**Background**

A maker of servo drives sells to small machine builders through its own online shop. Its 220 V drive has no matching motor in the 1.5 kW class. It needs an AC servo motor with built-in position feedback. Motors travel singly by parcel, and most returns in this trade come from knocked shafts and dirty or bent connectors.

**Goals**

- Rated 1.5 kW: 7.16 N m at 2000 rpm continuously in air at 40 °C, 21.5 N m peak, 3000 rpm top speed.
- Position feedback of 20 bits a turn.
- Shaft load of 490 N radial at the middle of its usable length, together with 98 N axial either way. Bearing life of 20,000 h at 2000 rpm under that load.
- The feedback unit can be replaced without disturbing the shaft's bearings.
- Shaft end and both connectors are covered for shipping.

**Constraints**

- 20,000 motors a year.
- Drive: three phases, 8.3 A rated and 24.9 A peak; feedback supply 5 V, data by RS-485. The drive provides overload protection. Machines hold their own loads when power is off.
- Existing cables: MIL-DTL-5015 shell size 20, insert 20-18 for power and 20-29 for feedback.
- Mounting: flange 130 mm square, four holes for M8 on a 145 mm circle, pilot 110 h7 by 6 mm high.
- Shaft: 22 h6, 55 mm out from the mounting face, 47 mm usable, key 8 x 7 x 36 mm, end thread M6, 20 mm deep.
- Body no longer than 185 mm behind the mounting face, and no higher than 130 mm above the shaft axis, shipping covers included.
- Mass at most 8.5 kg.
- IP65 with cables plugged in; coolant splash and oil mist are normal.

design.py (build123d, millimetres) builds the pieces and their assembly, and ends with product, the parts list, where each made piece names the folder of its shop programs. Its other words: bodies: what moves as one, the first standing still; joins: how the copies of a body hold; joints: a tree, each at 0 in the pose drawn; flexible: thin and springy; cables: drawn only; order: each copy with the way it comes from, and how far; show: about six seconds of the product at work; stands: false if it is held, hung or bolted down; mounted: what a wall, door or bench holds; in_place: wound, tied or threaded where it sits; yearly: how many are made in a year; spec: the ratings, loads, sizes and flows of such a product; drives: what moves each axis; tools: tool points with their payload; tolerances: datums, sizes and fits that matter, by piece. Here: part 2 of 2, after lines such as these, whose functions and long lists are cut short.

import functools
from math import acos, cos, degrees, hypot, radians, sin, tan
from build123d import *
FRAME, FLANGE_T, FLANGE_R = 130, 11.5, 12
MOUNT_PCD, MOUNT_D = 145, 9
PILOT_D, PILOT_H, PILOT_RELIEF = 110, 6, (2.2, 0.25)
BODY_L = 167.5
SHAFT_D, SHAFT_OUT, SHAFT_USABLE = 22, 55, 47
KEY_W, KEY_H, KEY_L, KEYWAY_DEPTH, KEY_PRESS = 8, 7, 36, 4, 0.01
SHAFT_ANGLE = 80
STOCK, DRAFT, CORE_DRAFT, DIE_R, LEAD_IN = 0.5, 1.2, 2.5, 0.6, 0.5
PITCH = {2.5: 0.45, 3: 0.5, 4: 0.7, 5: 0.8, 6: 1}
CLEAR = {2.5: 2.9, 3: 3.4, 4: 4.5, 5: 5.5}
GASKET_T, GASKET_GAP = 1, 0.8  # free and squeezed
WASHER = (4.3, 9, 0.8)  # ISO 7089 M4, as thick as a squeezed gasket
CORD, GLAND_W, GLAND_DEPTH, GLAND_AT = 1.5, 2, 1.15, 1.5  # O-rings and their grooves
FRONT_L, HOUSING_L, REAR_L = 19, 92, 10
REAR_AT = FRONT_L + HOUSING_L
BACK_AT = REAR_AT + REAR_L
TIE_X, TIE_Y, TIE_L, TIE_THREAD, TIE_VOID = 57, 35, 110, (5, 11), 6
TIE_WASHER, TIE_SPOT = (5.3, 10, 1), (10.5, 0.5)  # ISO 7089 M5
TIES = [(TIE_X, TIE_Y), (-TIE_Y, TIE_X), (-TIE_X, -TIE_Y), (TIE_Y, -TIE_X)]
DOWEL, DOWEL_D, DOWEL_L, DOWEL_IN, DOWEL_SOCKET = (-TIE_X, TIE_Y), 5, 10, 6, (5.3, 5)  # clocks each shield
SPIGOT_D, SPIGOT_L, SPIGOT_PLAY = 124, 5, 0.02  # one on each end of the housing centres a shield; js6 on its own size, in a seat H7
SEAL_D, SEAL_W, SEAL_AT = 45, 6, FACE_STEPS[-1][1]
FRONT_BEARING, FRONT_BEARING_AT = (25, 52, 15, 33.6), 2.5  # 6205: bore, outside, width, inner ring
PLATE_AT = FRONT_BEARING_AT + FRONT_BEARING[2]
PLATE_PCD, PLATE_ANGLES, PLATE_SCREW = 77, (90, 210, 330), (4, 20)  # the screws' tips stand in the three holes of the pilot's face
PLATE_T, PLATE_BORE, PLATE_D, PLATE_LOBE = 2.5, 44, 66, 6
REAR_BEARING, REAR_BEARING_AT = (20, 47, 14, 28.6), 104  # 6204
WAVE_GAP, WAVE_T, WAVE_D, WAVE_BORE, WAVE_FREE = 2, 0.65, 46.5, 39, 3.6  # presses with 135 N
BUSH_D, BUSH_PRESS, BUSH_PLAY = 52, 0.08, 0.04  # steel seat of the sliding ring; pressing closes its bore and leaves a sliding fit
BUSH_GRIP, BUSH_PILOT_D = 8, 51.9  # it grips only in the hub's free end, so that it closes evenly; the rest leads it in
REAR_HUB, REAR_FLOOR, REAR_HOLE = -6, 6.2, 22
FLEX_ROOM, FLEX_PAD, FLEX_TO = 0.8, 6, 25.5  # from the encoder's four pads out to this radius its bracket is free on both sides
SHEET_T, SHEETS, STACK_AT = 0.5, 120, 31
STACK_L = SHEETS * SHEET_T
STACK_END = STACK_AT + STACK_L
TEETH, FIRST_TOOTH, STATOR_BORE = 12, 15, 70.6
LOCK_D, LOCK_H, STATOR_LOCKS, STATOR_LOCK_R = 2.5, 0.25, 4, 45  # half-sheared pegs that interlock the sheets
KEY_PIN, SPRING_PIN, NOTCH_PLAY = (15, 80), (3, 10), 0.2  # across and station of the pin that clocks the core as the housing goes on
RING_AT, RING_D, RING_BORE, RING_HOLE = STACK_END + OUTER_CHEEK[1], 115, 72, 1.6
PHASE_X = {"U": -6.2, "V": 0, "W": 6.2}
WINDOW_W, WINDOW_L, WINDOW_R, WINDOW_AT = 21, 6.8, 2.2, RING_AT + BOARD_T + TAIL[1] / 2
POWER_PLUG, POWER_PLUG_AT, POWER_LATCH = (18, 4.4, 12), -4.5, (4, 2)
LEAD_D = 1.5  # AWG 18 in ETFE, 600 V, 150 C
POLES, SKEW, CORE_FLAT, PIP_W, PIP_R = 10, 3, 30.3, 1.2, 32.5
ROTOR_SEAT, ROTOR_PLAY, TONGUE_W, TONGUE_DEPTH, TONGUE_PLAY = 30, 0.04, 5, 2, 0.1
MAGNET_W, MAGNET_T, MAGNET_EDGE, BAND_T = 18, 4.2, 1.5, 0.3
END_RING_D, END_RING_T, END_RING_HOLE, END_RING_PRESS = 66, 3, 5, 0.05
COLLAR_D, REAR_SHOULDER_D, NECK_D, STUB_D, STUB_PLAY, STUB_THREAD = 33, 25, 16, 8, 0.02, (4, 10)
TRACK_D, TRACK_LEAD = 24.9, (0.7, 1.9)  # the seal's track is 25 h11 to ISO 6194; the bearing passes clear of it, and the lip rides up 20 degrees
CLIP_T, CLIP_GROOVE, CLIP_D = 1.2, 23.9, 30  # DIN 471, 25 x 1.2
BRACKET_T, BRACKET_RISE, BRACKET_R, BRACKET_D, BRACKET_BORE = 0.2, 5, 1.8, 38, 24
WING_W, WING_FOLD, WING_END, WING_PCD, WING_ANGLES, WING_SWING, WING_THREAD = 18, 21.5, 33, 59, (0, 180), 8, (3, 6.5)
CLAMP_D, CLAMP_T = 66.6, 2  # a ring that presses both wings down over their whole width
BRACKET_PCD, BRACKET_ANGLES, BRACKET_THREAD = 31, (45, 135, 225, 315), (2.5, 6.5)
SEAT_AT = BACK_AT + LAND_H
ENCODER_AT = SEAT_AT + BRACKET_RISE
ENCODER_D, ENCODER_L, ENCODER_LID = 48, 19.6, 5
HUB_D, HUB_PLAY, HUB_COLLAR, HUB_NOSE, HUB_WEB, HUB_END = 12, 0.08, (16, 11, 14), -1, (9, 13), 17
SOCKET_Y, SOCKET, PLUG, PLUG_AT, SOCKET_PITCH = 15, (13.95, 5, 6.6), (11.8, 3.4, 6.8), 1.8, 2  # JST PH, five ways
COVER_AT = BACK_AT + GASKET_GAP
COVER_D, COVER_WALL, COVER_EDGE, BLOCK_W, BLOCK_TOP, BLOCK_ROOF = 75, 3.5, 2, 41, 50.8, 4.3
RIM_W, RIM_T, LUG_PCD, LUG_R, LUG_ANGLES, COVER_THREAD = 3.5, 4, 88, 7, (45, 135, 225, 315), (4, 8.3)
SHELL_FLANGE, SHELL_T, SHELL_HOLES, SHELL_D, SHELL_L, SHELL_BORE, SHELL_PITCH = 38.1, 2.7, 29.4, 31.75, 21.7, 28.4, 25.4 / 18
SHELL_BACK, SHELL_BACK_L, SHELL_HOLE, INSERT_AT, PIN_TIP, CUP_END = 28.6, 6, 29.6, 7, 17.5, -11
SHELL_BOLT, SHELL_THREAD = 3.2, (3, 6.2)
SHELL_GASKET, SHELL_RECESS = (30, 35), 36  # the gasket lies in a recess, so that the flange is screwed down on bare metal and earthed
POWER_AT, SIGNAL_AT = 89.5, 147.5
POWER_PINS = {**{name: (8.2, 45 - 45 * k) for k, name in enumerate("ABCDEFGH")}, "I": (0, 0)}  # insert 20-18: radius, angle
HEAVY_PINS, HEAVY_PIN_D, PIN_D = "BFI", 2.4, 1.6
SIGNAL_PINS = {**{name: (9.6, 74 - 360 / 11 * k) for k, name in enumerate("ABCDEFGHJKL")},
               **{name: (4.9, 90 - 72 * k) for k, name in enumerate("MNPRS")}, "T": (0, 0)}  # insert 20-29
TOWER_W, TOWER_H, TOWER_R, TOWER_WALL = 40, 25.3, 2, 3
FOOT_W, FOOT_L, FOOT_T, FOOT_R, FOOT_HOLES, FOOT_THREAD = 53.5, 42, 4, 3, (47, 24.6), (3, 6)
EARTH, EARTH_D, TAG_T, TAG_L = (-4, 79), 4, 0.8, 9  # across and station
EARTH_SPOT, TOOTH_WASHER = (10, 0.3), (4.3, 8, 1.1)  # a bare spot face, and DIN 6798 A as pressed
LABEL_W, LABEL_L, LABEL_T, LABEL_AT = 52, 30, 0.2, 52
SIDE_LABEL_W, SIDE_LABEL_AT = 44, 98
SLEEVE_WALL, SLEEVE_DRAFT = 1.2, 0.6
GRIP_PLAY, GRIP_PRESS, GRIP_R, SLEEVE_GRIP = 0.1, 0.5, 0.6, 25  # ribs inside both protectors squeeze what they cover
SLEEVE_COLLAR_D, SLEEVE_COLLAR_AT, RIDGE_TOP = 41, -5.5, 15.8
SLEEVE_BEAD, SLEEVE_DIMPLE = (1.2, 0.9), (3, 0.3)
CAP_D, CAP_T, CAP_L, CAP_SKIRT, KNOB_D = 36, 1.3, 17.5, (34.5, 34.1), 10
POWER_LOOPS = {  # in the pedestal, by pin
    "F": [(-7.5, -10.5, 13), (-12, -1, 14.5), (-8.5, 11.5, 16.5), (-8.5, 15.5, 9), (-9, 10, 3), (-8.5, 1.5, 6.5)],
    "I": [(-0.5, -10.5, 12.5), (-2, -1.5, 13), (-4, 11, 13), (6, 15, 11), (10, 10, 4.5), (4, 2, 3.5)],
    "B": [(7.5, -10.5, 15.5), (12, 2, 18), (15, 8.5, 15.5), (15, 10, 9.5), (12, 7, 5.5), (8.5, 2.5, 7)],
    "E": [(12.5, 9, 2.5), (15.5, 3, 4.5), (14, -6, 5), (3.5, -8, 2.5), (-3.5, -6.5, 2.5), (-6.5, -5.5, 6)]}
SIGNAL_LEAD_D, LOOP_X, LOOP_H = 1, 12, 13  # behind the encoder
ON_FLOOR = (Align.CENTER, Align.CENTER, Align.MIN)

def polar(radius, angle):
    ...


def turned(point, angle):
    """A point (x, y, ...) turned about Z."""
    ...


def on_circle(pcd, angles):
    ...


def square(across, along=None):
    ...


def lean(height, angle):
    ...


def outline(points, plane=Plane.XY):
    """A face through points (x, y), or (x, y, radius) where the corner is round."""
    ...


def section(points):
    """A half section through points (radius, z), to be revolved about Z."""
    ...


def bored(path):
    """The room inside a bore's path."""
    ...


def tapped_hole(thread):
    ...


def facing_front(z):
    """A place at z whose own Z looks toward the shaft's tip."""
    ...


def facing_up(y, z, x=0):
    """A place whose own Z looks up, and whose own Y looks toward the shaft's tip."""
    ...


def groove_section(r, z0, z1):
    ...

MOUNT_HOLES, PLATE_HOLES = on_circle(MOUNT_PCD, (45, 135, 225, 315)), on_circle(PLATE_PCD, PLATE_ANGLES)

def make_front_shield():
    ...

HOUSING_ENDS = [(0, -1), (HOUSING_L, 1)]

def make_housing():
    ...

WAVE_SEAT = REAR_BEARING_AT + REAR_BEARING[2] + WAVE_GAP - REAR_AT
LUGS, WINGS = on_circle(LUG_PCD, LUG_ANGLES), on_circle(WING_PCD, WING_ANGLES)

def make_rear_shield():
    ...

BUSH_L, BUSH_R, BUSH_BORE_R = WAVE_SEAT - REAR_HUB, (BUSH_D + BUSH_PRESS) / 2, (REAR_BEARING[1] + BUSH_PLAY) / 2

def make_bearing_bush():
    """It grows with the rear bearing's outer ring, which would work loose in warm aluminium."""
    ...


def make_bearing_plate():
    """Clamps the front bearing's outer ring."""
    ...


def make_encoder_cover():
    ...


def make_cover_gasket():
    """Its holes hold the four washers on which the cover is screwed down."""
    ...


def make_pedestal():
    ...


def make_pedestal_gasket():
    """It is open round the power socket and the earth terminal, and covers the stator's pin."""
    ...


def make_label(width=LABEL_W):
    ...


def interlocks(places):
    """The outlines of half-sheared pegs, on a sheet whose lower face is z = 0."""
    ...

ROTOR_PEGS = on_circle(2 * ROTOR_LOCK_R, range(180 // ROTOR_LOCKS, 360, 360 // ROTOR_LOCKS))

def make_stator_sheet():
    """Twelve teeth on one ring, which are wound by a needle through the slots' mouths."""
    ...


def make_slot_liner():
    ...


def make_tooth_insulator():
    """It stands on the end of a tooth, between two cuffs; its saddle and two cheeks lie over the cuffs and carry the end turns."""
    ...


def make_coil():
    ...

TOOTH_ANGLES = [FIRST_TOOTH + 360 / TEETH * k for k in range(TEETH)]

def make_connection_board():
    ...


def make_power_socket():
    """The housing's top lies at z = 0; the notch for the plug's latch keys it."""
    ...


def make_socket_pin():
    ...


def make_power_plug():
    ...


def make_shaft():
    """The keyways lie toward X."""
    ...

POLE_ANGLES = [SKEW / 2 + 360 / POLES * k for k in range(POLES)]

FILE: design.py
def rotor_corners():
    """Ten flats, with a pip between each two that places the magnets."""
    half = radians(180 / POLES)
    root = (CORE_FLAT - PIP_W / 2 * sin(half)) / cos(half)
    pip = [(root, -PIP_W / 2, 0.25), (PIP_R, -PIP_W / 2, 0.3), (PIP_R, PIP_W / 2, 0.3), (root, PIP_W / 2, 0.25)]
    return [turned(corner, angle + 180 / POLES) for angle in POLE_ANGLES for corner in pip]


def rotor_bore():
    with BuildSketch() as sketch:
        Circle((ROTOR_SEAT + ROTOR_PLAY) / 2)
        with Locations((ROTOR_SEAT / 2, 0)):
            RectangleRounded(2 * (TONGUE_DEPTH - 2 * TONGUE_PLAY), TONGUE_W - TONGUE_PLAY, 0.4, mode=Mode.SUBTRACT)
    return sketch.sketch


def make_rotor_sheet():
    """The poles stand half the skew off the tongue, so that a stack turned over gives the other row."""
    with BuildPart() as sheet:
        with BuildSketch():
            add(outline(rotor_corners()))
            add(rotor_bore(), mode=Mode.SUBTRACT)
        extrude(amount=SHEET_T)
        extrude(interlocks(ROTOR_PEGS), SHEET_T + LOCK_H)
        extrude(interlocks(ROTOR_PEGS), LOCK_H, mode=Mode.SUBTRACT)
    return sheet.part


END_RING_BORE = [((ROTOR_SEAT - END_RING_PRESS) / 2 + LEAD_IN, END_RING_T), ((ROTOR_SEAT - END_RING_PRESS) / 2, END_RING_T - LEAD_IN),
                 ((ROTOR_SEAT - END_RING_PRESS) / 2, 0)]


def make_balance_ring():
    """Its holes clear the pegs of the last sheet and take the balancing putty."""
    with BuildPart() as ring:
        with BuildSketch():
            Circle(END_RING_D / 2)
            with Locations(ROTOR_PEGS):
                Circle(END_RING_HOLE / 2, mode=Mode.SUBTRACT)
        extrude(amount=END_RING_T)
        revolve(bored(END_RING_BORE), Axis.Z, mode=Mode.SUBTRACT)
    return ring.part


def make_magnet():
    with BuildPart() as magnet:
        with BuildSketch():
            with BuildLine():
                Polyline((CORE_FLAT + MAGNET_EDGE, -MAGNET_W / 2), (CORE_FLAT, -MAGNET_W / 2), (CORE_FLAT, MAGNET_W / 2), (CORE_FLAT + MAGNET_EDGE, MAGNET_W / 2))
                ThreePointArc((CORE_FLAT + MAGNET_EDGE, MAGNET_W / 2), (CORE_FLAT + MAGNET_T, 0), (CORE_FLAT + MAGNET_EDGE, -MAGNET_W / 2))
            make_face()
        extrude(amount=STACK_L / 2)
    return magnet.part


def make_tube(bore, d, length, edge=0):
    with BuildPart() as tube:
        with BuildSketch():
            Circle(d / 2)
            Circle(bore / 2, mode=Mode.SUBTRACT)
        extrude(amount=length)
        if edge:
            chamfer(tube.edges().filter_by(GeomType.CIRCLE), edge)
    return tube.part


def make_magnet_band():
    return make_tube(2 * (CORE_FLAT + MAGNET_T), 2 * (CORE_FLAT + MAGNET_T + BAND_T), STACK_L)


def make_key():
    with BuildPart() as key:
        with BuildSketch(Plane.YZ):
            SlotOverall(2 * KEY_L, KEY_W, rotation=90)
            split(bisect_by=Plane.XZ, keep=Keep.BOTTOM)
        extrude(amount=KEY_H)
        chamfer(key.edges().group_by(Axis.X)[0] + key.edges().group_by(Axis.X)[-1], 0.3)
    return key.part


# ======== Encoder
BRACKET_HOLES = on_circle(BRACKET_PCD, BRACKET_ANGLES)


def hub_path(play):
    r, (collar, first, last) = (HUB_D + play) / 2, HUB_COLLAR
    return [(r, HUB_NOSE), (r, first - play / 2), ((collar + play) / 2, first - play / 2), ((collar + play) / 2, last + play / 2), (r, last + play / 2)]


def make_encoder_body():
    """The fixed part of a sealed and calibrated unit, with its bearings, optics and electronics inside."""
    with BuildPart() as body:
        revolve(bored([(ENCODER_D / 2, FLEX_ROOM), (ENCODER_D / 2, ENCODER_L, LEAD_IN)]), Axis.Z)
        with Locations(BRACKET_HOLES):
            Cylinder(FLEX_PAD / 2, FLEX_ROOM, align=ON_FLOOR)
        revolve(groove_section(ENCODER_D / 2 - 0.3, ENCODER_L - ENCODER_LID, ENCODER_L - ENCODER_LID + 0.4), Axis.Z, mode=Mode.SUBTRACT)
        revolve(bored([*hub_path(HUB_PLAY), ((HUB_D + HUB_PLAY) / 2, ENCODER_L)]), Axis.Z, mode=Mode.SUBTRACT)
        with Locations([Pos(x, y) * facing_front(0) for x, y in BRACKET_HOLES]):
            add(tapped_hole(BRACKET_THREAD), mode=Mode.SUBTRACT)
    return body.part


def make_encoder_hub():
    """Its turning part, a blind hollow shaft that the central screw draws onto the end of the stub."""
    with BuildPart() as hub:
        revolve(bored([*hub_path(0), (HUB_D / 2, HUB_END)]), Axis.Z)
        revolve(bored([(STUB_D / 2 + 0.3, HUB_NOSE), (STUB_D / 2, HUB_NOSE + 0.3), (STUB_D / 2, HUB_WEB[0])]), Axis.Z, mode=Mode.SUBTRACT)
        with Locations((0, 0, HUB_END)):
            CounterBoreHole(CLEAR[4] / 2, STUB_D / 2, HUB_END - HUB_WEB[1])
    return hub.part


def wing_slot(angle):
    with BuildSketch() as sketch:
        SlotArc(CenterArc((0, 0), WING_PCD / 2, angle - WING_SWING, 2 * WING_SWING, mode=Mode.PRIVATE), CLEAR[3])
    return sketch.sketch


def make_encoder_bracket():
    """A ring under the encoder, and two wings that step down to the rear shield: stiff against turning, soft along the axis."""
    t, r, top = BRACKET_T, BRACKET_R, BRACKET_RISE
    strip = [(WING_END, 0), (WING_END, t), (WING_FOLD + t, t, r), (WING_FOLD + t, top, r + t)]
    under = [(WING_FOLD, top - t, r), (WING_FOLD, 0, r + t)]
    other = lambda points: [(-p[0], *p[1:]) for p in reversed(points)]
    with BuildPart() as bracket:
        extrude(section(strip + other(strip) + other(under) + under), WING_W / 2, both=True)
        with BuildSketch(Plane.XY.offset(top - t)):
            Circle(BRACKET_D / 2)
        extrude(amount=t)
        fillet([e for e in bracket.edges().filter_by(Axis.Z) if abs(e.center().X) > WING_END - 0.01], 2)
        Hole(BRACKET_BORE / 2)
        with Locations(BRACKET_HOLES):
            Hole(CLEAR[2.5] / 2)
        for angle in WING_ANGLES:
            extrude(wing_slot(angle), t, both=True, mode=Mode.SUBTRACT)
    return bracket.part


def make_clamp_ring():
    with BuildPart() as ring:
        add(make_tube(2 * FLEX_TO, CLAMP_D, CLAMP_T))
        with Locations(WINGS):
            Hole(CLEAR[3] / 2)
    return ring.part


def make_socket():
    with BuildPart() as socket:
        with BuildSketch():
            Rectangle(*SOCKET[:2])
        extrude(amount=SOCKET[2])
        with BuildSketch(Plane.XY.offset(PLUG_AT)):
            Rectangle(*PLUG[:2])
            with Locations((0, SOCKET[1] / 2)):
                Rectangle(2 * SOCKET_PITCH, SOCKET[1])
        extrude(amount=SOCKET[2], mode=Mode.SUBTRACT)
    return socket.part


def make_plug():
    with BuildPart() as plug:
        with BuildSketch():
            Rectangle(*PLUG[:2])
            with Locations((0, PLUG[1] / 2)):
                Rectangle(2 * SOCKET_PITCH - 0.2, 1.2)
        extrude(amount=PLUG[2])
    return plug.part


# ======== Shipping protectors
SLEEVE_RIM = SHAFT_OUT + SLEEVE_COLLAR_AT
SLEEVE_DISH = [(SHAFT_D / 2 + 2, SHAFT_USABLE - 0.2), (SLEEVE_COLLAR_D / 2 - 1, SLEEVE_RIM)]  # the hollow of the collar


def sleeve_outline(r, ridge_w, ridge_top, corner):
    with BuildSketch() as sketch:
        Circle(r)
        with Locations((ridge_top / 2, 0)):
            RectangleRounded(ridge_top, ridge_w, corner)
    return sketch.sketch


def grip_ribs(d, length, angles):
    """Ribs from z = 0 upward, whose crests lie inside the diameter d."""
    with BuildPart() as ribs:
        with BuildSketch():
            with Locations(on_circle(d - GRIP_PRESS + 2 * GRIP_R, angles)):
                Circle(GRIP_R)
        extrude(amount=length, taper=SLEEVE_DRAFT)
        fillet(ribs.edges().group_by(Axis.Z)[-1], GRIP_R / 2)
    return ribs.part


def make_shaft_sleeve():
    """The shaft's tip lies at z = 0, the key toward X."""
    r, flare = (SHAFT_D + GRIP_PLAY) / 2, lean(SLEEVE_RIM, SLEEVE_DRAFT)
    wall = SLEEVE_WALL + flare
    with BuildPart() as sleeve:
        with BuildSketch(Plane.XY.offset(SLEEVE_RIM)):
            add(sleeve_outline(r + wall, KEY_W + 2 * wall, RIDGE_TOP + flare, 1.8))
        extrude(amount=-SLEEVE_RIM - SLEEVE_WALL, taper=SLEEVE_DRAFT)
        chamfer(sleeve.edges().group_by(Axis.Z)[0], 0.6)
        revolve(bored([(SLEEVE_DIMPLE[0] / 2, -SLEEVE_WALL), (SLEEVE_DIMPLE[0] / 4, SLEEVE_DIMPLE[1] - SLEEVE_WALL)]), Axis.Z, mode=Mode.SUBTRACT)
        # the collar, with a bead round its edge
        edge, face = SLEEVE_COLLAR_D / 2, SLEEVE_RIM - SLEEVE_WALL
        revolve(bored([(SLEEVE_DISH[0][0], SLEEVE_DISH[0][1] - SLEEVE_WALL - 0.1), (edge - SLEEVE_BEAD[0], face - 0.3), (edge - SLEEVE_BEAD[0] + 0.2, face - SLEEVE_BEAD[1]),
                       (edge - 0.1, face - SLEEVE_BEAD[1]), (edge, SLEEVE_RIM)]), Axis.Z)
        revolve(bored([(r, 0), (r + lean(SLEEVE_DISH[0][1], SLEEVE_DRAFT), SLEEVE_DISH[0][1]), *SLEEVE_DISH]), Axis.Z, mode=Mode.SUBTRACT)
        with BuildSketch(Plane.XY.offset(SLEEVE_RIM)):
            with Locations(((RIDGE_TOP - SLEEVE_WALL + flare) / 2, 0)):
                RectangleRounded(RIDGE_TOP - SLEEVE_WALL + flare, KEY_W + 2 * flare + 0.1, 0.9)
        extrude(amount=-SLEEVE_RIM, taper=SLEEVE_DRAFT, mode=Mode.SUBTRACT)
        add(grip_ribs(SHAFT_D, SLEEVE_GRIP, range(60, 301, 60)))
    return sleeve.part


def make_connector_cap():
    """The receptacle's rim lies at z = 0."""
    r, knob = (SHELL_D + GRIP_PLAY) / 2, KNOB_D / 2
    with BuildPart() as cap:
        revolve(section([(0, 0), (r, 0), (r + lean(CAP_L, SLEEVE_DRAFT), -CAP_L), (CAP_SKIRT[1] / 2, -CAP_L), (CAP_SKIRT[0] / 2, 0),
                         (CAP_D / 2, 0), (CAP_D / 2 - 0.1, CAP_T, 0.6), (0, CAP_T)]), Axis.Z)
        with Locations((0, 0, CAP_T - 0.5)):
            Sphere(knob, 0, align=ON_FLOOR)
        with Locations((0, 0, -0.2)):
            Sphere(knob - 0.6, 0, align=ON_FLOOR, mode=Mode.SUBTRACT)
        with Locations(facing_front(0)):
            add(grip_ribs(SHELL_D, CAP_L - 3, range(30, 360, 60)))
    return cap.part


# ======== Standard parts
HEADS = {"socket": {3: (5.5, 3), 4: (7, 4), 5: (8.5, 5)}, "pan": {2.5: (5, 2.1), 3: (5.6, 2.4)}, "button": {4: (7.6, 2.2)}}


def make_screw(d, length, head="socket"):
    """ISO 4762 socket head, ISO 7045 pan head or ISO 7380 button head."""
    head_d, head_h = HEADS[head][d]
    with BuildPart() as screw:
        revolve(section([(0, -length), (0.38 * d, -length), (d / 2, 0.12 * d - length), (d / 2, 0), (head_d / 2, 0),
                         (head_d / 2, head_h, {"socket": 0.1 * d, "pan": 0.55 * head_h, "button": 0.85 * head_h}[head]), (0, head_h)]), Axis.Z)
        with BuildSketch(Plane.XY.offset(head_h)):
            if head == "pan":
                Rectangle(d, d / 4)
                Rectangle(d / 4, d)
            else:
                RegularPolygon({3: 2.5, 4: 2.5 if head == "button" else 3, 5: 4}[d] / 2, 6, major_radius=False)
        extrude(amount=-0.55 * head_h, mode=Mode.SUBTRACT)
    return screw.part


def ball_track(bearing, play=0):
    with BuildPart() as track:
        with Locations((0, 0, bearing[2] / 2)):
            Torus((bearing[0] + bearing[1]) / 4, 0.145 * (bearing[1] - bearing[0]) + play)
    return track.part


def make_inner_ring(bearing):
    with BuildPart() as ring:
        add(make_tube(bearing[0], bearing[3], bearing[2], 0.3))
        add(ball_track(bearing, 0.02), mode=Mode.SUBTRACT)
    return ring.part


def make_outer_ring(bearing):
    bore, d, width, inner = bearing
    with BuildPart() as ring:
        add(make_tube(d - inner + bore, d, width, 0.3))
        add(ball_track(bearing))
        with Locations((0, 0, 0.08 * width), (0, 0, 0.85 * width)):
            add(make_tube(inner + 0.4, d - 1, 0.07 * width))
    return ring.part


O_RING_BORE = SPIGOT_D - 2 * GLAND_DEPTH - 0.7


def make_o_ring():
    with BuildPart() as ring:
        Torus((O_RING_BORE + CORD) / 2, CORD / 2)
    return ring.part


def make_oil_seal():
    r, lip = SEAL_D / 2 + 0.1, TRACK_D / 2 - 0.2
    with BuildPart() as seal:
        revolve(section([(r, 0), (r, SEAL_W - 0.6), (r - 0.4, SEAL_W), (r - 2, SEAL_W), (r - 2, 1.5), (lip + 3, 1.5), (lip + 3, SEAL_W - 1),
                         (lip + 1, SEAL_W - 1), (lip, SEAL_W - 2.2), (lip + 1.2, 1.5), (lip + 0.2, 0.3), (lip + 0.8, 0)]), Axis.Z)
    return seal.part


def make_circlip():
    with BuildPart() as clip:
        with BuildSketch():
            Circle(CLIP_D / 2)
            with Locations((CLIP_D / 2, 0)):
                RectangleRounded(4, 10, 1.5)
            Circle(CLIP_GROOVE / 2, mode=Mode.SUBTRACT)
            with Locations((CLIP_D / 2, 0)):
                Rectangle(CLIP_D / 2, 1.5, mode=Mode.SUBTRACT)
                with Locations((-0.3, 2.8), (-0.3, -2.8)):
                    Circle(1, mode=Mode.SUBTRACT)
        extrude(amount=CLIP_T)
    return clip.part


def make_wave_washer():
    """Three waves, drawn 0.2 into the bearing that they press."""
    rise = WAVE_GAP + 0.2 - WAVE_T
    with BuildPart() as washer:
        for start in range(0, 360, 60):
            for angle in range(start, start + 61, 10):
                way = Vector(*polar(1, angle))
                place = way * (WAVE_D + WAVE_BORE) / 4 + Vector(0, 0, WAVE_T / 2 + rise * (1 - cos(radians(3 * angle))) / 2)
                with BuildSketch(Plane(place, x_dir=way, z_dir=Vector(*polar(1, angle + 90)))):
                    Rectangle((WAVE_D - WAVE_BORE) / 2, WAVE_T)
            loft()
    return washer.part


def make_dowel():
    with BuildPart() as dowel:
        Cylinder(DOWEL_D / 2, DOWEL_L, align=ON_FLOOR)
        chamfer(dowel.edges().filter_by(GeomType.CIRCLE), 0.3)
    return dowel.part


def make_spring_pin():
    """As pressed in, with its slit nearly shut."""
    with BuildPart() as pin:
        add(make_tube(0.6 * SPRING_PIN[0], SPRING_PIN[0] + 0.08, SPRING_PIN[1], 0.2))
        Box(0.2, SPRING_PIN[0], SPRING_PIN[1], align=(Align.CENTER, Align.MIN, Align.MIN), mode=Mode.SUBTRACT)
    return pin.part


def make_receptacle(pins, heavy=""):
    """Shell and insert; the flange's underside is z = 0."""
    r, crests = SHELL_D / 2, []
    for k in range(11):
        z = SHELL_L - 1.5 - (11 - k) * SHELL_PITCH
        crests += [(r, z + 0.35), (r - 0.6, z + 0.18 + SHELL_PITCH / 2), (r, z + SHELL_PITCH)]
    with BuildPart() as shell:
        with BuildSketch():
            RectangleRounded(SHELL_FLANGE, SHELL_FLANGE, 4)
            with GridLocations(SHELL_HOLES, SHELL_HOLES, 2, 2):
                Circle(SHELL_BOLT / 2, mode=Mode.SUBTRACT)
        extrude(amount=SHELL_T)
        revolve(bored([(SHELL_BACK / 2, -SHELL_BACK_L), (SHELL_BACK / 2, SHELL_T / 2), (r, SHELL_T / 2), *crests, (r, SHELL_L - 0.4), (r - 0.4, SHELL_L)]), Axis.Z)
        with BuildSketch(Plane.XY.offset(INSERT_AT)):
            Circle(SHELL_BORE / 2)
            with Locations((0, SHELL_BORE / 2)):
                Rectangle(2, 2.4, mode=Mode.SUBTRACT)
        extrude(amount=SHELL_L, mode=Mode.SUBTRACT)
        for name, place in pins.items():
            with Locations(polar(*place)):
                Hole((HEAVY_PIN_D if name in heavy else PIN_D) / 2)
    return shell.part


def make_pin(d):
    with BuildPart() as pin:
        revolve(section([(0, PIN_TIP), (d / 2, PIN_TIP, d / 2 - 0.1), (d / 2, CUP_END), (0, CUP_END)]), Axis.Z)
    return pin.part


def make_earth_terminal():
    with BuildPart() as terminal:
        with BuildSketch():
            Circle(3.8)
            with Locations((TAG_L / 2, 0)):
                Rectangle(TAG_L, 2.4)
            Circle(2.15, mode=Mode.SUBTRACT)
        extrude(amount=TAG_T)
        with BuildSketch(Plane.YZ.offset(TAG_L)):
            with Locations((0, 1.7)):
                Circle(1.6)
        extrude(amount=-4)
    return terminal.part


# ======== Places
MOTOR = Plane(origin=(0, 0, FRAME / 2), x_dir=(-1, 0, 0), z_dir=(0, 1, 0)).location
ROTOR = MOTOR * Rot(Z=SHAFT_ANGLE)
OVER = Rot(X=180)
PEDESTAL = MOTOR * facing_up(FRAME / 2, POWER_AT)
POWER = MOTOR * facing_up(FRAME / 2 + TOWER_H, POWER_AT)
POWER_WAY = MOTOR * facing_up(FRAME / 2, WINDOW_AT)
SIGNAL = MOTOR * facing_up(BLOCK_TOP, SIGNAL_AT)
TERMINAL = MOTOR * facing_up(FRAME / 2 - EARTH_SPOT[1] + TOOTH_WASHER[2], EARTH[1], EARTH[0])
ENCODER = MOTOR * Pos(Z=ENCODER_AT)
LID = ENCODER * Pos(Z=ENCODER_L)
STACK_MIDDLE = STACK_AT + STACK_L / 2
ROWS = [ROTOR * Pos(Z=STACK_MIDDLE) * OVER, ROTOR * Pos(Z=STACK_MIDDLE)]
SQUEEZE = Pos(Z=-(GASKET_T + GASKET_GAP) / 2)  # a gasket under a face, drawn at its free thickness

if __name__ == "__main__":
    stator_sheet, rotor_sheet, insulator, coil, magnet = make_stator_sheet(), make_rotor_sheet(), make_tooth_insulator(), make_coil(), make_magnet()
    balance_ring, liner, dowel, o_ring, shell_gasket = make_balance_ring(), make_slot_liner(), make_dowel(), make_o_ring(), make_tube(*SHELL_GASKET, GASKET_T)
    heavy_pin, pin, socket_pin, washer, tie_washer = make_pin(HEAVY_PIN_D), make_pin(PIN_D), make_socket_pin(), make_tube(*WASHER), make_tube(*TIE_WASHER)
    tie_screw, plate_screw, m4x12, m3x8 = make_screw(5, TIE_L), make_screw(*PLATE_SCREW, "button"), make_screw(4, 12), make_screw(3, 8)
    m3x8_pan, m25x6, connector_cap = make_screw(3, 8, "pan"), make_screw(2.5, 6, "pan"), make_connector_cap()
    assembly = Compound(children=[
        MOTOR * make_front_shield(),  # Front shield-1
        MOTOR * Pos(Z=FRONT_L) * make_housing(),  # Housing-1
        MOTOR * Pos(Z=REAR_AT) * make_rear_shield(),  # Rear shield-1
        *[MOTOR * Pos(x, y, BACK_AT - TIE_SPOT[1]) * tie_washer for x, y in TIES],  # Tie washer
        *[MOTOR * Pos(x, y, BACK_AT - TIE_SPOT[1] + TIE_WASHER[2]) * tie_screw for x, y in TIES],  # Tie screw
        *[MOTOR * Pos(*DOWEL, z) * dowel for z in (FRONT_L - DOWEL_IN, REAR_AT + DOWEL_IN - DOWEL_L)],  # Dowel
        MOTOR * Pos(Z=FRONT_L - GLAND_AT - GLAND_W / 2) * o_ring,  # Front O-ring-1
        MOTOR * Pos(Z=REAR_AT + GLAND_AT + GLAND_W / 2) * o_ring,  # Rear O-ring-1
        MOTOR * Pos(Z=SEAL_AT) * make_oil_seal(),  # Oil seal-1
        MOTOR * Pos(Z=FRONT_BEARING_AT) * make_outer_ring(FRONT_BEARING),  # Front bearing outer ring-1
        MOTOR * Pos(Z=PLATE_AT) * make_bearing_plate(),  # Bearing plate-1
        *[MOTOR * Pos(x, y, PLATE_AT + PLATE_T) * plate_screw for x, y in PLATE_HOLES],  # Plate screw
        MOTOR * Pos(Z=REAR_AT + REAR_HUB) * make_bearing_bush(),  # Bearing bush-1
        MOTOR * Pos(Z=REAR_BEARING_AT) * make_outer_ring(REAR_BEARING),  # Rear bearing outer ring-1
        MOTOR * Pos(Z=REAR_AT + WAVE_SEAT) * OVER * make_wave_washer(),  # Wave washer-1
        *[MOTOR * Pos(Z=STACK_AT + k * SHEET_T) * Rot(Z=FIRST_TOOTH) * stator_sheet for k in range(SHEETS)],  # Stator sheet
        MOTOR * facing_up(FRAME / 2 - SPRING_PIN[1], KEY_PIN[1], KEY_PIN[0]) * make_spring_pin(),  # Stator pin-1
        *[MOTOR * Pos(Z=STACK_MIDDLE) * Rot(Z=a + 180 / TEETH) * liner for a in TOOTH_ANGLES],  # Slot liner
        *[MOTOR * Rot(Z=a) * end * insulator for end in (Pos(Z=STACK_AT) * OVER, Pos(Z=STACK_END)) for a in TOOTH_ANGLES],  # Tooth insulator
        *[MOTOR * Pos(Z=STACK_MIDDLE) * Rot(Z=a) * coil for a in TOOTH_ANGLES],  # Coil
        MOTOR * Pos(Z=RING_AT) * make_connection_board(),  # Connection board-1
        POWER_WAY * make_power_socket(),  # Power socket-1
        *[POWER_WAY * Pos(x, 0) * socket_pin for x in PHASE_X.values()],  # Socket pin
        POWER_WAY * Pos(Z=POWER_PLUG_AT) * make_power_plug(),  # Power plug-1
        ROTOR * make_shaft(),  # Shaft-1
        ROTOR * Pos(SHAFT_D / 2 - KEYWAY_DEPTH, 0, -SHAFT_OUT) * make_key(),  # Key-1
        *[ROWS[0] * Pos(Z=k * SHEET_T) * rotor_sheet for k in reversed(range(SHEETS // 2))],  # Rotor sheet
        *[ROWS[1] * Pos(Z=k * SHEET_T) * rotor_sheet for k in range(SHEETS // 2)],  # Rotor sheet
        *[ROTOR * Pos(Z=z) * OVER * balance_ring for z in (STACK_AT, STACK_END + END_RING_T)],  # Balance ring
        *[row * Rot(Z=a) * magnet for row in ROWS for a in POLE_ANGLES],  # Magnet
        ROTOR * Pos(Z=STACK_AT) * make_magnet_band(),  # Magnet band-1
        ROTOR * Pos(Z=FRONT_BEARING_AT) * make_inner_ring(FRONT_BEARING),  # Front bearing inner ring-1
        ROTOR * Pos(Z=FRONT_BEARING_AT - CLIP_T) * make_circlip(),  # Circlip-1
        ROTOR * Pos(Z=REAR_BEARING_AT) * make_inner_ring(REAR_BEARING),  # Rear bearing inner ring-1
        ROTOR * Pos(Z=-SHAFT_OUT) * make_shaft_sleeve(),  # Shaft sleeve-1
        ENCODER * make_encoder_body(),  # Encoder body-1
        ROTOR * Pos(Z=ENCODER_AT) * make_encoder_hub(),  # Encoder hub-1
        ROTOR * Pos(Z=ENCODER_AT + HUB_WEB[1]) * m4x12,  # Hub screw-1
        LID * Pos(0, SOCKET_Y) * make_socket(),  # Encoder socket-1
        LID * Pos(0, SOCKET_Y, PLUG_AT) * make_plug(),  # Encoder plug-1
        MOTOR * Pos(Z=SEAT_AT) * make_encoder_bracket(),  # Encoder bracket-1
        *[ENCODER * Pos(x, y, -BRACKET_T) * OVER * m25x6 for x, y in BRACKET_HOLES],  # Bracket screw
        MOTOR * Pos(Z=SEAT_AT + BRACKET_T) * make_clamp_ring(),  # Clamp ring-1
        *[MOTOR * Pos(x, y, SEAT_AT + BRACKET_T + CLAMP_T) * m3x8 for x, y in WINGS],  # Wing screw
        MOTOR * Pos(Z=COVER_AT) * SQUEEZE * make_cover_gasket(),  # Cover gasket-1
        *[MOTOR * Pos(x, y, BACK_AT) * washer for x, y in LUGS],  # Cover washer
        MOTOR * Pos(Z=COVER_AT) * make_encoder_cover(),  # Encoder cover-1
        *[MOTOR * Pos(x, y, COVER_AT + RIM_T) * m4x12 for x, y in LUGS],  # Cover screw
        TERMINAL * OVER * make_tube(*TOOTH_WASHER),  # Earth washer-1
        TERMINAL * make_earth_terminal(),  # Earth terminal-1
        TERMINAL * Pos(Z=TAG_T) * make_screw(EARTH_D, 6),  # Earth screw-1
        PEDESTAL * Pos(Z=GASKET_GAP) * SQUEEZE * make_pedestal_gasket(),  # Pedestal gasket-1
        PEDESTAL * make_pedestal(),  # Pedestal-1

        *[PEDESTAL * Pos(x, y, FOOT_T) * m3x8 for x, y in square(*FOOT_HOLES)],  # Pedestal screw
        *[place * SQUEEZE * shell_gasket for place in (POWER, SIGNAL)],  # Receptacle gasket
        POWER * make_receptacle(POWER_PINS, HEAVY_PINS),  # Power receptacle-1
        *[POWER * Pos(*polar(*POWER_PINS[name])) * heavy_pin for name in HEAVY_PINS],  # Phase pin
        *[POWER * Pos(*polar(*place)) * pin for name, place in POWER_PINS.items() if name not in HEAVY_PINS],  # Power pin
        SIGNAL * make_receptacle(SIGNAL_PINS),  # Encoder receptacle-1
        *[SIGNAL * Pos(*polar(*place)) * pin for place in SIGNAL_PINS.values()],  # Signal pin
        *[place * Pos(x, y, SHELL_T) * m3x8_pan for place in (POWER, SIGNAL) for x, y in square(SHELL_HOLES)],  # Receptacle screw
        *[place * Pos(Z=SHELL_L) * connector_cap for place in (POWER, SIGNAL)],  # Connector cap
        MOTOR * facing_up(FRAME / 2, LABEL_AT) * make_label(),  # Label-1
        MOTOR * Rot(Z=-90) * facing_up(FRAME / 2, SIDE_LABEL_AT) * make_label(SIDE_LABEL_W),  # Side label-1
    ])


# ======== The product
def copies(piece, first, last=None):
    """Copies 1 to first, or first to last."""
    return [f"{piece}-{n}" for n in (range(first, last + 1) if last else range(1, first + 1))]


def world(place, point, way):
    """A cable's point and direction, given in a place's own coordinates."""
    origin, there = (place * Pos(*point)).position, (place * Pos(*(Vector(*point) + Vector(*way)))).position
    return ["frame", [round(v, 2) for v in origin], [round(v, 3) for v in (there - origin).normalized()]]


def slack(place, first, points, last):
    """A lead's way through points; between its ends it heads midway between the two stretches that meet."""
    p = [Vector(*point) for point in points]
    ways = [first, *((b - a).normalized() + (c - b).normalized() for a, b, c in zip(p, p[1:], p[2:])), last]
    return [world(place, point, tuple(way)) for point, way in zip(points, ways)]


def power_loop(start, way, pin_name):
    return slack(PEDESTAL, way, [start, *POWER_LOOPS[pin_name], (*polar(*POWER_PINS[pin_name]), TOWER_H + CUP_END)], (0, 0, 1))


def phase_lead(phase, pin_name, colour):
    plug = (PHASE_X[phase], POWER_AT - WINDOW_AT, POWER_PLUG_AT + POWER_PLUG[2])
    return {"d": LEAD_D, "finish": colour, "through": power_loop(plug, (0, 0, 1), pin_name)}


def earth_lead():
    barrel = (PEDESTAL.inverse() * TERMINAL * Pos(TAG_L, 0, 1.7)).position
    return {"d": LEAD_D, "finish": "#6fae2a plastic", "through": power_loop(tuple(barrel), (1, 0, 0), "E")}


def signal_lead(way, pin_name, colour):
    x = (way - 2) * SOCKET_PITCH
    cup_x, cup_y, cup_z = (LID.inverse() * SIGNAL * Pos(*polar(*SIGNAL_PINS[pin_name]), CUP_END)).position
    loop = [(LOOP_X + u, v, LOOP_H) for u, v in on_circle(2 * (LOOP_X - x), range(180, 361, 60))]
    rise = [(cup_x + 0.4 * (loop[-1][0] - cup_x), 22.5 - 2 * x, cup_z + 0.8 * (LOOP_H - cup_z)), (cup_x + 1.5, cup_y - 8, cup_z + 0.15 * (LOOP_H - cup_z))]
    points = [(x, SOCKET_Y, PLUG_AT + PLUG[2]), (x, SOCKET_Y - 4, LOOP_H + 1.5), *loop, *rise, (cup_x, cup_y, cup_z)]
    return {"d": SIGNAL_LEAD_D, "finish": colour, "through": slack(LID, (0, 0, 1), points, (0, 1, 0))}


def put(what, way, travel):
    return {"put": what if isinstance(what, list) else [what], "from": way, "travel": travel}


FRONT, REAR, UP, LEFT = [0, -1, 0], [0, 1, 0], [0, 0, 1], [-1, 0, 0]
BLACK = "#161618 paint"
PLATED = "blackened steel"
POWER_SHELL = "receptacle MS3102A20-18P, 9 pins, 500 V 23 A, shell in conductive zinc-nickel"
SIGNAL_SHELL = "receptacle MS3102A20-29P, 17 pins, shell in conductive zinc-nickel"
WALL_SOCKET = "keyed panel socket with solder tails, 3 ways at 6.2, 600 V 20 A, 130 C"
SERVO_ENCODER = "servo encoder 48 mm, blind hollow shaft 8, four raised mounting pads, optical, 20 bits a turn, pole position at power-up, RS-485, 5 V 0.15 A, 6000 rpm, 110 C"
ENCODER_UNIT, SOCKET_UNIT = ["Encoder body-1", "Encoder hub-1", "Encoder socket-1"], ["Power socket-1", *copies("Socket pin", 3)]
POWER_UNIT = ["Power receptacle-1", *copies("Phase pin", 3), *copies("Power pin", 6)]
SIGNAL_UNIT = ["Encoder receptacle-1", *copies("Signal pin", len(SIGNAL_PINS))]
FRONT_RINGS, REAR_RINGS = ([f"{end} bearing {ring} ring-1" for ring in ("inner", "outer")] for end in ("Front", "Rear"))
KEY_WAY = world(ROTOR, (0, 0, 0), (1, 0, 0))[2]
MAGNET_WAYS = [world(row, (0, 0, 0), (*polar(1, a), 0))[2] for row in ROWS for a in POLE_ANGLES]
SPIGOT_LANDS = [face + way * at for face, way in HOUSING_ENDS for at in (GLAND_AT / 2, SPIGOT_L - 2 * LEAD_IN)]  # on both sides of each O-ring

product = {
    "name": "AC servo motor, 130 mm frame, 1.5 kW",
    "yearly": 20000,
    "pieces": {
        "Front shield": {"folder": "front_shield", "material": "aluminium A380", "finish": "aluminium"},
        "Housing": {"folder": "housing", "material": "aluminium 6063-T6", "finish": BLACK},
        "Rear shield": {"folder": "rear_shield", "material": "aluminium A380", "finish": BLACK},
        "Encoder cover": {"folder": "encoder_cover", "material": "aluminium A380", "finish": BLACK},
        "Pedestal": {"folder": "pedestal", "material": "aluminium A380", "finish": BLACK},
        "Bearing bush": {"folder": "bearing_bush", "material": "steel C45", "finish": "steel"},
        "Bearing plate": {"folder": "bearing_plate", "material": "structural steel S355", "finish": "zinc steel"},
        "Stator sheet": {"folder": "stator_sheet", "material": "electrical steel M400-50A", "finish": "steel"},
        "Rotor sheet": {"folder": "rotor_sheet", "material": "electrical steel M400-50A", "finish": "steel"},
        "Slot liner": {"folder": "slot_liner", "material": "PET", "finish": "#f2efe4 plastic", "flexible": True},
        "Tooth insulator": {"folder": "tooth_insulator", "material": "PBT-GF30 V0", "finish": "#e8e2cf plastic"},
        "Coil": {"folder": "coil", "material": "copper", "finish": "copper", "flexible": True},
        "Connection board": {"folder": "connection_board", "material": "FR4", "finish": "green plastic"},
        "Shaft": {"folder": "shaft", "material": "steel C45", "finish": "steel"},
        "Balance ring": {"folder": "balance_ring", "material": "stainless steel 304", "finish": "stainless steel"},
        "Encoder bracket": {"folder": "encoder_bracket", "material": "stainless spring steel 301", "finish": "stainless steel"},
        "Clamp ring": {"folder": "clamp_ring", "material": "steel DC01", "finish": "zinc steel"},
        "Cover gasket": {"folder": "cover_gasket", "material": "rubber NBR", "finish": "black rubber"},
        "Pedestal gasket": {"folder": "pedestal_gasket", "material": "rubber NBR", "finish": "black rubber"},
        "Label": {"folder": "label", "material": "PET", "finish": "#cfd2d4 plastic"},
        "Side label": {"folder": "side_label", "material": "PET", "finish": "#dfe4ea plastic"},
        # Sleeve and caps are for shipping, and are pulled off before the motor runs
        "Shaft sleeve": {"folder": "shaft_sleeve", "material": "LDPE", "finish": "#0a84c0 plastic", "flexible": True},
        "Connector cap": {"folder": "connector_cap", "material": "LDPE", "finish": "#141212 plastic", "flexible": True},
        "Magnet": {"bought": "magnet NdFeB N38SH, loaf 18 x 4.2 x 30, nickel plated", "material": "neodymium", "finish": "nickel", "grams": 13.5},
        "Magnet band": {"bought": "glass-fibre banding tape 0.3, epoxy impregnated", "material": "glass fibre", "finish": "#d9cf9a plastic", "grams": 7},
        "Key": {"bought": "parallel key DIN 6885 8 x 7 x 36, one round end", "material": "steel C45", "finish": "steel", "grams": 15},
        "Front bearing inner ring": {"bought": "BEARING 6205"}, "Front bearing outer ring": {"bought": "BEARING 6205"},
        "Rear bearing inner ring": {"bought": "BEARING 6204"}, "Rear bearing outer ring": {"bought": "BEARING 6204"},
        "Circlip": {"bought": "circlip DIN 471 25 x 1.2", "material": "spring steel", "finish": "blackened steel", "grams": 2, "flexible": True},
        "Wave washer": {"bought": f"wave spring washer {WAVE_BORE} x {WAVE_D} x {WAVE_T}, free height {WAVE_FREE}", "material": "spring steel", "finish": "blackened steel", "grams": 2.6, "flexible": True},
        "Oil seal": {"bought": "rotary shaft seal TC 25 x 45 x 6 FKM, with dust lip", "material": "rubber FKM", "finish": "#5a2a22 rubber", "grams": 11},
        "Front O-ring": {"bought": f"ORING {O_RING_BORE:g}x{CORD}"},
        "Rear O-ring": {"bought": f"ORING {O_RING_BORE:g}x{CORD}"},
        "Encoder body": {"bought": SERVO_ENCODER, "material": "aluminium", "finish": "aluminium", "grams": 70,
                         "threads": [{"male": False, "d": BRACKET_THREAD[0], "pitch": PITCH[BRACKET_THREAD[0]], "from": [x, y, 0], "to": [x, y, BRACKET_THREAD[1]]} for x, y in BRACKET_HOLES]},
        "Encoder hub": {"bought": SERVO_ENCODER, "material": "stainless steel", "finish": "stainless steel", "grams": 14},
        "Encoder socket": {"bought": SERVO_ENCODER, "material": "PA6", "finish": "white plastic", "grams": 0.3},
        "Encoder plug": {"bought": "plug JST PHR-5, 5 ways, 2 A", "material": "PA6", "finish": "white plastic", "grams": 0.3},
        "Power socket": {"bought": WALL_SOCKET, "material": "PBT-GF30 V0", "finish": "white plastic", "grams": 1.2},
        "Socket pin": {"bought": WALL_SOCKET, "material": "brass", "finish": "tin", "grams": 0.2},
        "Power plug": {"bought": "keyed latching plug with crimp contacts, 3 ways at 6.2, 600 V 20 A, 130 C", "material": "PBT-GF30 V0", "finish": "white plastic", "grams": 1.8},
        "Power receptacle": {"bought": POWER_SHELL, "material": "aluminium", "finish": PLATED, "grams": 30},
        "Phase pin": {"bought": POWER_SHELL, "material": "brass", "finish": "silver", "grams": 1.1},
        "Power pin": {"bought": POWER_SHELL, "material": "brass", "finish": "silver", "grams": 0.5},
        "Encoder receptacle": {"bought": SIGNAL_SHELL, "material": "aluminium", "finish": PLATED, "grams": 30},
        "Signal pin": {"bought": SIGNAL_SHELL, "material": "brass", "finish": "silver", "grams": 0.5},
        "Receptacle gasket": {"bought": f"flat sealing ring {SHELL_GASKET[0]} x {SHELL_GASKET[1]} x {GASKET_T}", "material": "rubber CR", "finish": "black rubber", "grams": 1},
        "Earth terminal": {"bought": "ring terminal M4 for 1 mm2", "material": "copper", "finish": "tin", "grams": 0.7},
        "Earth washer": {"bought": "serrated lock washer DIN 6798 A 4.3", "material": "spring steel", "finish": "zinc steel", "grams": 0.2},
        "Cover washer": {"bought": "ISO7089 M4"},
        "Tie washer": {"bought": "ISO7089 M5", "finish": "blackened steel"},
        "Stator pin": {"bought": f"slotted spring pin ISO 8752 {SPRING_PIN[0]} x {SPRING_PIN[1]}", "material": "spring steel", "finish": "blackened steel", "grams": 0.4},
        "Dowel": {"bought": f"ISO2338 {DOWEL_D}x{DOWEL_L}"},
        # All screws but the earth screw are set with thread locker, which the joins name only where it also seals
        "Tie screw": {"bought": f"ISO4762 M5x{TIE_L}", "finish": "blackened steel"},
        "Plate screw": {"bought": f"ISO7380 M{PLATE_SCREW[0]}x{PLATE_SCREW[1]}", "finish": "blackened steel"},
        "Hub screw": {"bought": "ISO4762 M4x12"},
        "Cover screw": {"bought": "ISO4762 M4x12", "finish": "blackened steel"},
        "Earth screw": {"bought": "ISO4762 M4x6"},
        "Pedestal screw": {"bought": "ISO4762 M3x8", "finish": "blackened steel"},
        "Receptacle screw": {"bought": "ISO7045 M3x8", "finish": "blackened steel"},
        "Wing screw": {"bought": "ISO4762 M3x8"},
        "Bracket screw": {"bought": "ISO7045 M2.5x6"},
    },
    "bodies": {
        "frame": ["Housing-1"],
        "rotor": ["Shaft-1", "Key-1", "Shaft sleeve-1", *copies("Rotor sheet", SHEETS), *copies("Balance ring", 2), *copies("Magnet", 2 * POLES),
                  "Magnet band-1", FRONT_RINGS[0], REAR_RINGS[0], "Circlip-1", "Encoder hub-1", "Hub screw-1"],
    },
    "joins": [
        *[[sheet, "Housing-1", "press"] for sheet in copies("Stator sheet", SHEETS)],
        ["Stator pin-1", "Housing-1", "press"], ["Bearing bush-1", "Rear shield-1", "press"],
        *[[name, "Connection board-1", "solder"] for name in copies("Coil", TEETH) + copies("Socket pin", 3)],
        *[[name, "Shaft-1", "press"] for name in ("Key-1", "Shaft sleeve-1", FRONT_RINGS[0], REAR_RINGS[0], *copies("Balance ring", 2))],
        *[[sheet, "Shaft-1", "glue"] for sheet in copies("Rotor sheet", SHEETS)],
        *[[name, f"Rotor sheet-{SHEETS // 4 + k // POLES * SHEETS // 2}", "glue"] for k, name in enumerate(copies("Magnet", 2 * POLES))],
        ["Magnet band-1", "Magnet-1", "tie"], ["Magnet band-1", f"Magnet-{POLES + 1}", "tie"],
        ["Oil seal-1", "Front shield-1", "press"], ["Dowel-1", "Front shield-1", "press"], ["Dowel-2", "Rear shield-1", "press"],
        # Thread sealant closes the plate's three holes, and the power socket is bedded in silicone
        *[[name, "Front shield-1", "glue"] for name in copies("Plate screw", 3)], ["Power socket-1", "Housing-1", "glue"],
        ["Power plug-1", "Power socket-1", "press"], ["Encoder plug-1", "Encoder socket-1", "press"],
        ["Connector cap-1", "Power receptacle-1", "press"], ["Connector cap-2", "Encoder receptacle-1", "press"], ["Label-1", "Housing-1", "glue"], ["Side label-1", "Housing-1", "glue"],
    ],
    "joints": [{"name": "shaft", "type": "hinge", "on": "frame", "moves": "rotor", "at": [0, 0, FRAME / 2], "axis": FRONT}],
    "drives": [{"joint": "shaft", "by": ["Coil-1", "Magnet-1"], "rated": 7.16, "peak": 21.5, "speed": 3000 * 6, "brake": False}],
    # The payload is the shaft's rated side load of 490 N
    "tools": [{"on": "Shaft-1", "at": [0, SHAFT_USABLE / 2 - SHAFT_OUT, FRAME / 2], "payload_kg": 50}],
    # Both supplies come from the servo drive in its cabinet, which has the fuses and the overload trip, and whose stop input cuts the
    #   motor's current; there is no brake, fan or heat sensor.
    # Power: three phases, up to 230 V, 8.3 A rated and 24.9 A peak, from the drive's inverter to pins F, I and B, and by the red, white and
    #   black leads to the power plug, its socket, the connection board and the coils. Earth: pin E, by the green lead to its screw in the
    #   housing; shields, pedestal, cover and both receptacles' plated flanges are screwed to it and to each other metal on metal, on faces masked from the paint.
    # Encoder: 5 V, 0.15 A, on pins S and R, by the red and black leads to the encoder's plug. Position goes back as RS-485 on pins A and B
    #   (blue, white); the screen is on L. The encoder tells the poles' place at standstill, and its memory holds the motor's data.
    "cables": [
        phase_lead("U", "F", "red plastic"), phase_lead("V", "I", "white plastic"), phase_lead("W", "B", "black plastic"), earth_lead(),
        signal_lead(0, "S", "red plastic"), signal_lead(1, "R", "black plastic"), signal_lead(2, "L", "grey plastic"),
        signal_lead(3, "A", "blue plastic"), signal_lead(4, "B", "white plastic"),
    ],
    "order": [
        {"group": "stator", "steps": [
            {"put": ["Stator sheet-1"]}, *[put(name, REAR, 2) for name in copies("Stator sheet", 2, SHEETS)],
            put(copies("Slot liner", TEETH), REAR, 70), put(copies("Tooth insulator", TEETH), FRONT, 10), put(copies("Tooth insulator", TEETH + 1, 2 * TEETH), REAR, 10),
            {"put": copies("Coil", TEETH), "in_place": "wound"}, put("Connection board-1", REAR, 10)]},
        # The socket's tails are soldered through the open rear end
        {"group": "wound housing", "steps": [{"put": ["Housing-1"]}, put("Stator pin-1", UP, 12), put("@stator", REAR, 100), put(SOCKET_UNIT, UP, 20),
                                             put("Front O-ring-1", FRONT, 10), put("Rear O-ring-1", REAR, 10)]},
        {"group": "rotor", "steps": [
            {"put": ["Shaft-1"]}, put("Balance ring-1", REAR, 110), *[put(name, REAR, 110) for name in copies("Rotor sheet", SHEETS)],
            put("Balance ring-2", REAR, 50), *[put(name, way, 10) for name, way in zip(copies("Magnet", 2 * POLES), MAGNET_WAYS)],
            {"put": ["Magnet band-1"], "in_place": "wound"}, put(REAR_RINGS, REAR, 35)]},
        # The front bearing is clamped in the open shield; a tube through the seal's seat backs its inner ring while the shaft is pressed in
        {"put": ["Front shield-1"]}, put("Dowel-1", REAR, 10), put(FRONT_RINGS, REAR, 20), put("Bearing plate-1", REAR, 10), put(copies("Plate screw", 3), REAR, 25),
        # Circlip and seal go on over a mounting sleeve, which covers keyway and shoulder
        put("@rotor", REAR, 85), put("Circlip-1", FRONT, 60), put("Oil seal-1", FRONT, 60),
        # The key is pressed in from above, with a V-block right under it, so that no force reaches the bearings
        put("Key-1", KEY_WAY, 10), put("@wound housing", REAR, 130),
        {"group": "rear", "steps": [{"put": ["Rear shield-1"]}, put("Bearing bush-1", FRONT, 20), put("Dowel-2", FRONT, 10), put("Wave washer-1", FRONT, 20)]},
        put("@rear", REAR, 35), put(copies("Tie washer", 4), REAR, 10), put(copies("Tie screw", 4), REAR, 120),
        # The receptacles get their leads, plugs and earth terminal at the bench
        {"group": "pedestal", "steps": [{"put": ["Pedestal-1"]}, put("Receptacle gasket-1", UP, 10), put(POWER_UNIT, UP, 15), put(copies("Receptacle screw", 4), UP, 30)]},
        put("Pedestal gasket-1", UP, 10), put("Earth washer-1", UP, 10), put("Earth terminal-1", UP, 10), put("Earth screw-1", UP, 10), put("Power plug-1", UP, 10),
        put("@pedestal", UP, 15), put(copies("Pedestal screw", 4), UP, 50),
        {"group": "encoder", "steps": [{"put": ENCODER_UNIT}, put("Encoder bracket-1", FRONT, 10), put(copies("Bracket screw", 4), FRONT, 12)]},
        put("@encoder", REAR, 20), put("Hub screw-1", REAR, 25), put("Clamp ring-1", REAR, 35), put(copies("Wing screw", 2), REAR, 35), put("Encoder plug-1", REAR, 10),
        {"group": "cover", "steps": [{"put": ["Encoder cover-1"]}, put("Receptacle gasket-2", UP, 10), put(SIGNAL_UNIT, UP, 15), put(copies("Receptacle screw", 5, 8), UP, 30)]},
        put("Cover gasket-1", REAR, 40), put(copies("Cover washer", 4), REAR, 10), put("@cover", REAR, 45), put(copies("Cover screw", 4), REAR, 55),
        put("Label-1", UP, 10), put("Side label-1", LEFT, 10), put("Shaft sleeve-1", FRONT, 55), put(copies("Connector cap", 2), UP, 25),
    ],
    "show": [{"move": {"shaft": 90}, "seconds": 0.8}, {"move": {"shaft": 180}, "seconds": 0.8}, {"move": {"shaft": 1260}, "seconds": 2.4, "steady": True}, {"move": {"shaft": 0}, "seconds": 2}],
    "stands": False, "mounted": ["Front shield-1"],
    # The pilot centres the motor on its machine, and the spigots centre the rotor in the stator.
    # The bush stays tight in the warm shield, and the rear bearing slides in it when cold
    "tolerances": {"Front shield": {"features": [{"at": [PILOT_D / 2, 0, -PILOT_H / 2], "size": "h7"}, {"at": [SPIGOT_D / 2, 0, FRONT_L - SPIGOT_L / 2], "size": "H7"}]},
                   "Housing": {"features": [{"at": [(SPIGOT_D - SPIGOT_PLAY) / 2, 0, z], "size": "js6"} for z in SPIGOT_LANDS]},
                   # Taken between the keyway's end and the shoulder
                   "Shaft": {"features": [{"at": [SHAFT_D / 2, 0, (KEY_L + SHAFT_USABLE) / 2 - SHAFT_OUT], "size": "h6"}]},
                   "Rear shield": {"features": [{"at": [BUSH_D / 2, 0, REAR_HUB + BUSH_GRIP / 2], "size": "H6"}, {"at": [SPIGOT_D / 2, 0, SPIGOT_L / 2], "size": "H7"}]},
                   "Bearing bush": {"features": [{"at": [BUSH_R, 0, BUSH_GRIP / 2], "size": "js6"}, {"at": [BUSH_BORE_R, 0, BUSH_L / 2], "size": "H6"}]}},
    "spec": {"grams": 7500, "size": [FRAME, BODY_L + SHAFT_OUT, None], "volts": 220, "watts": 1500, "ip": 65, "mates": [["Front shield-1", f"PCD {MOUNT_PCD}"], ["Shaft-1", "M6"]],
             "loads": [{"on": "Shaft-1", "newtons": 490, "way": [0, 0, -1], "at": [0, SHAFT_USABLE / 2 - SHAFT_OUT, FRAME / 2]},
                       {"on": "Shaft-1", "newtons": 98, "way": REAR, "at": [0, -SHAFT_OUT, FRAME / 2]}, {"joint": "shaft", "newton_metres": 21.5}]},
}
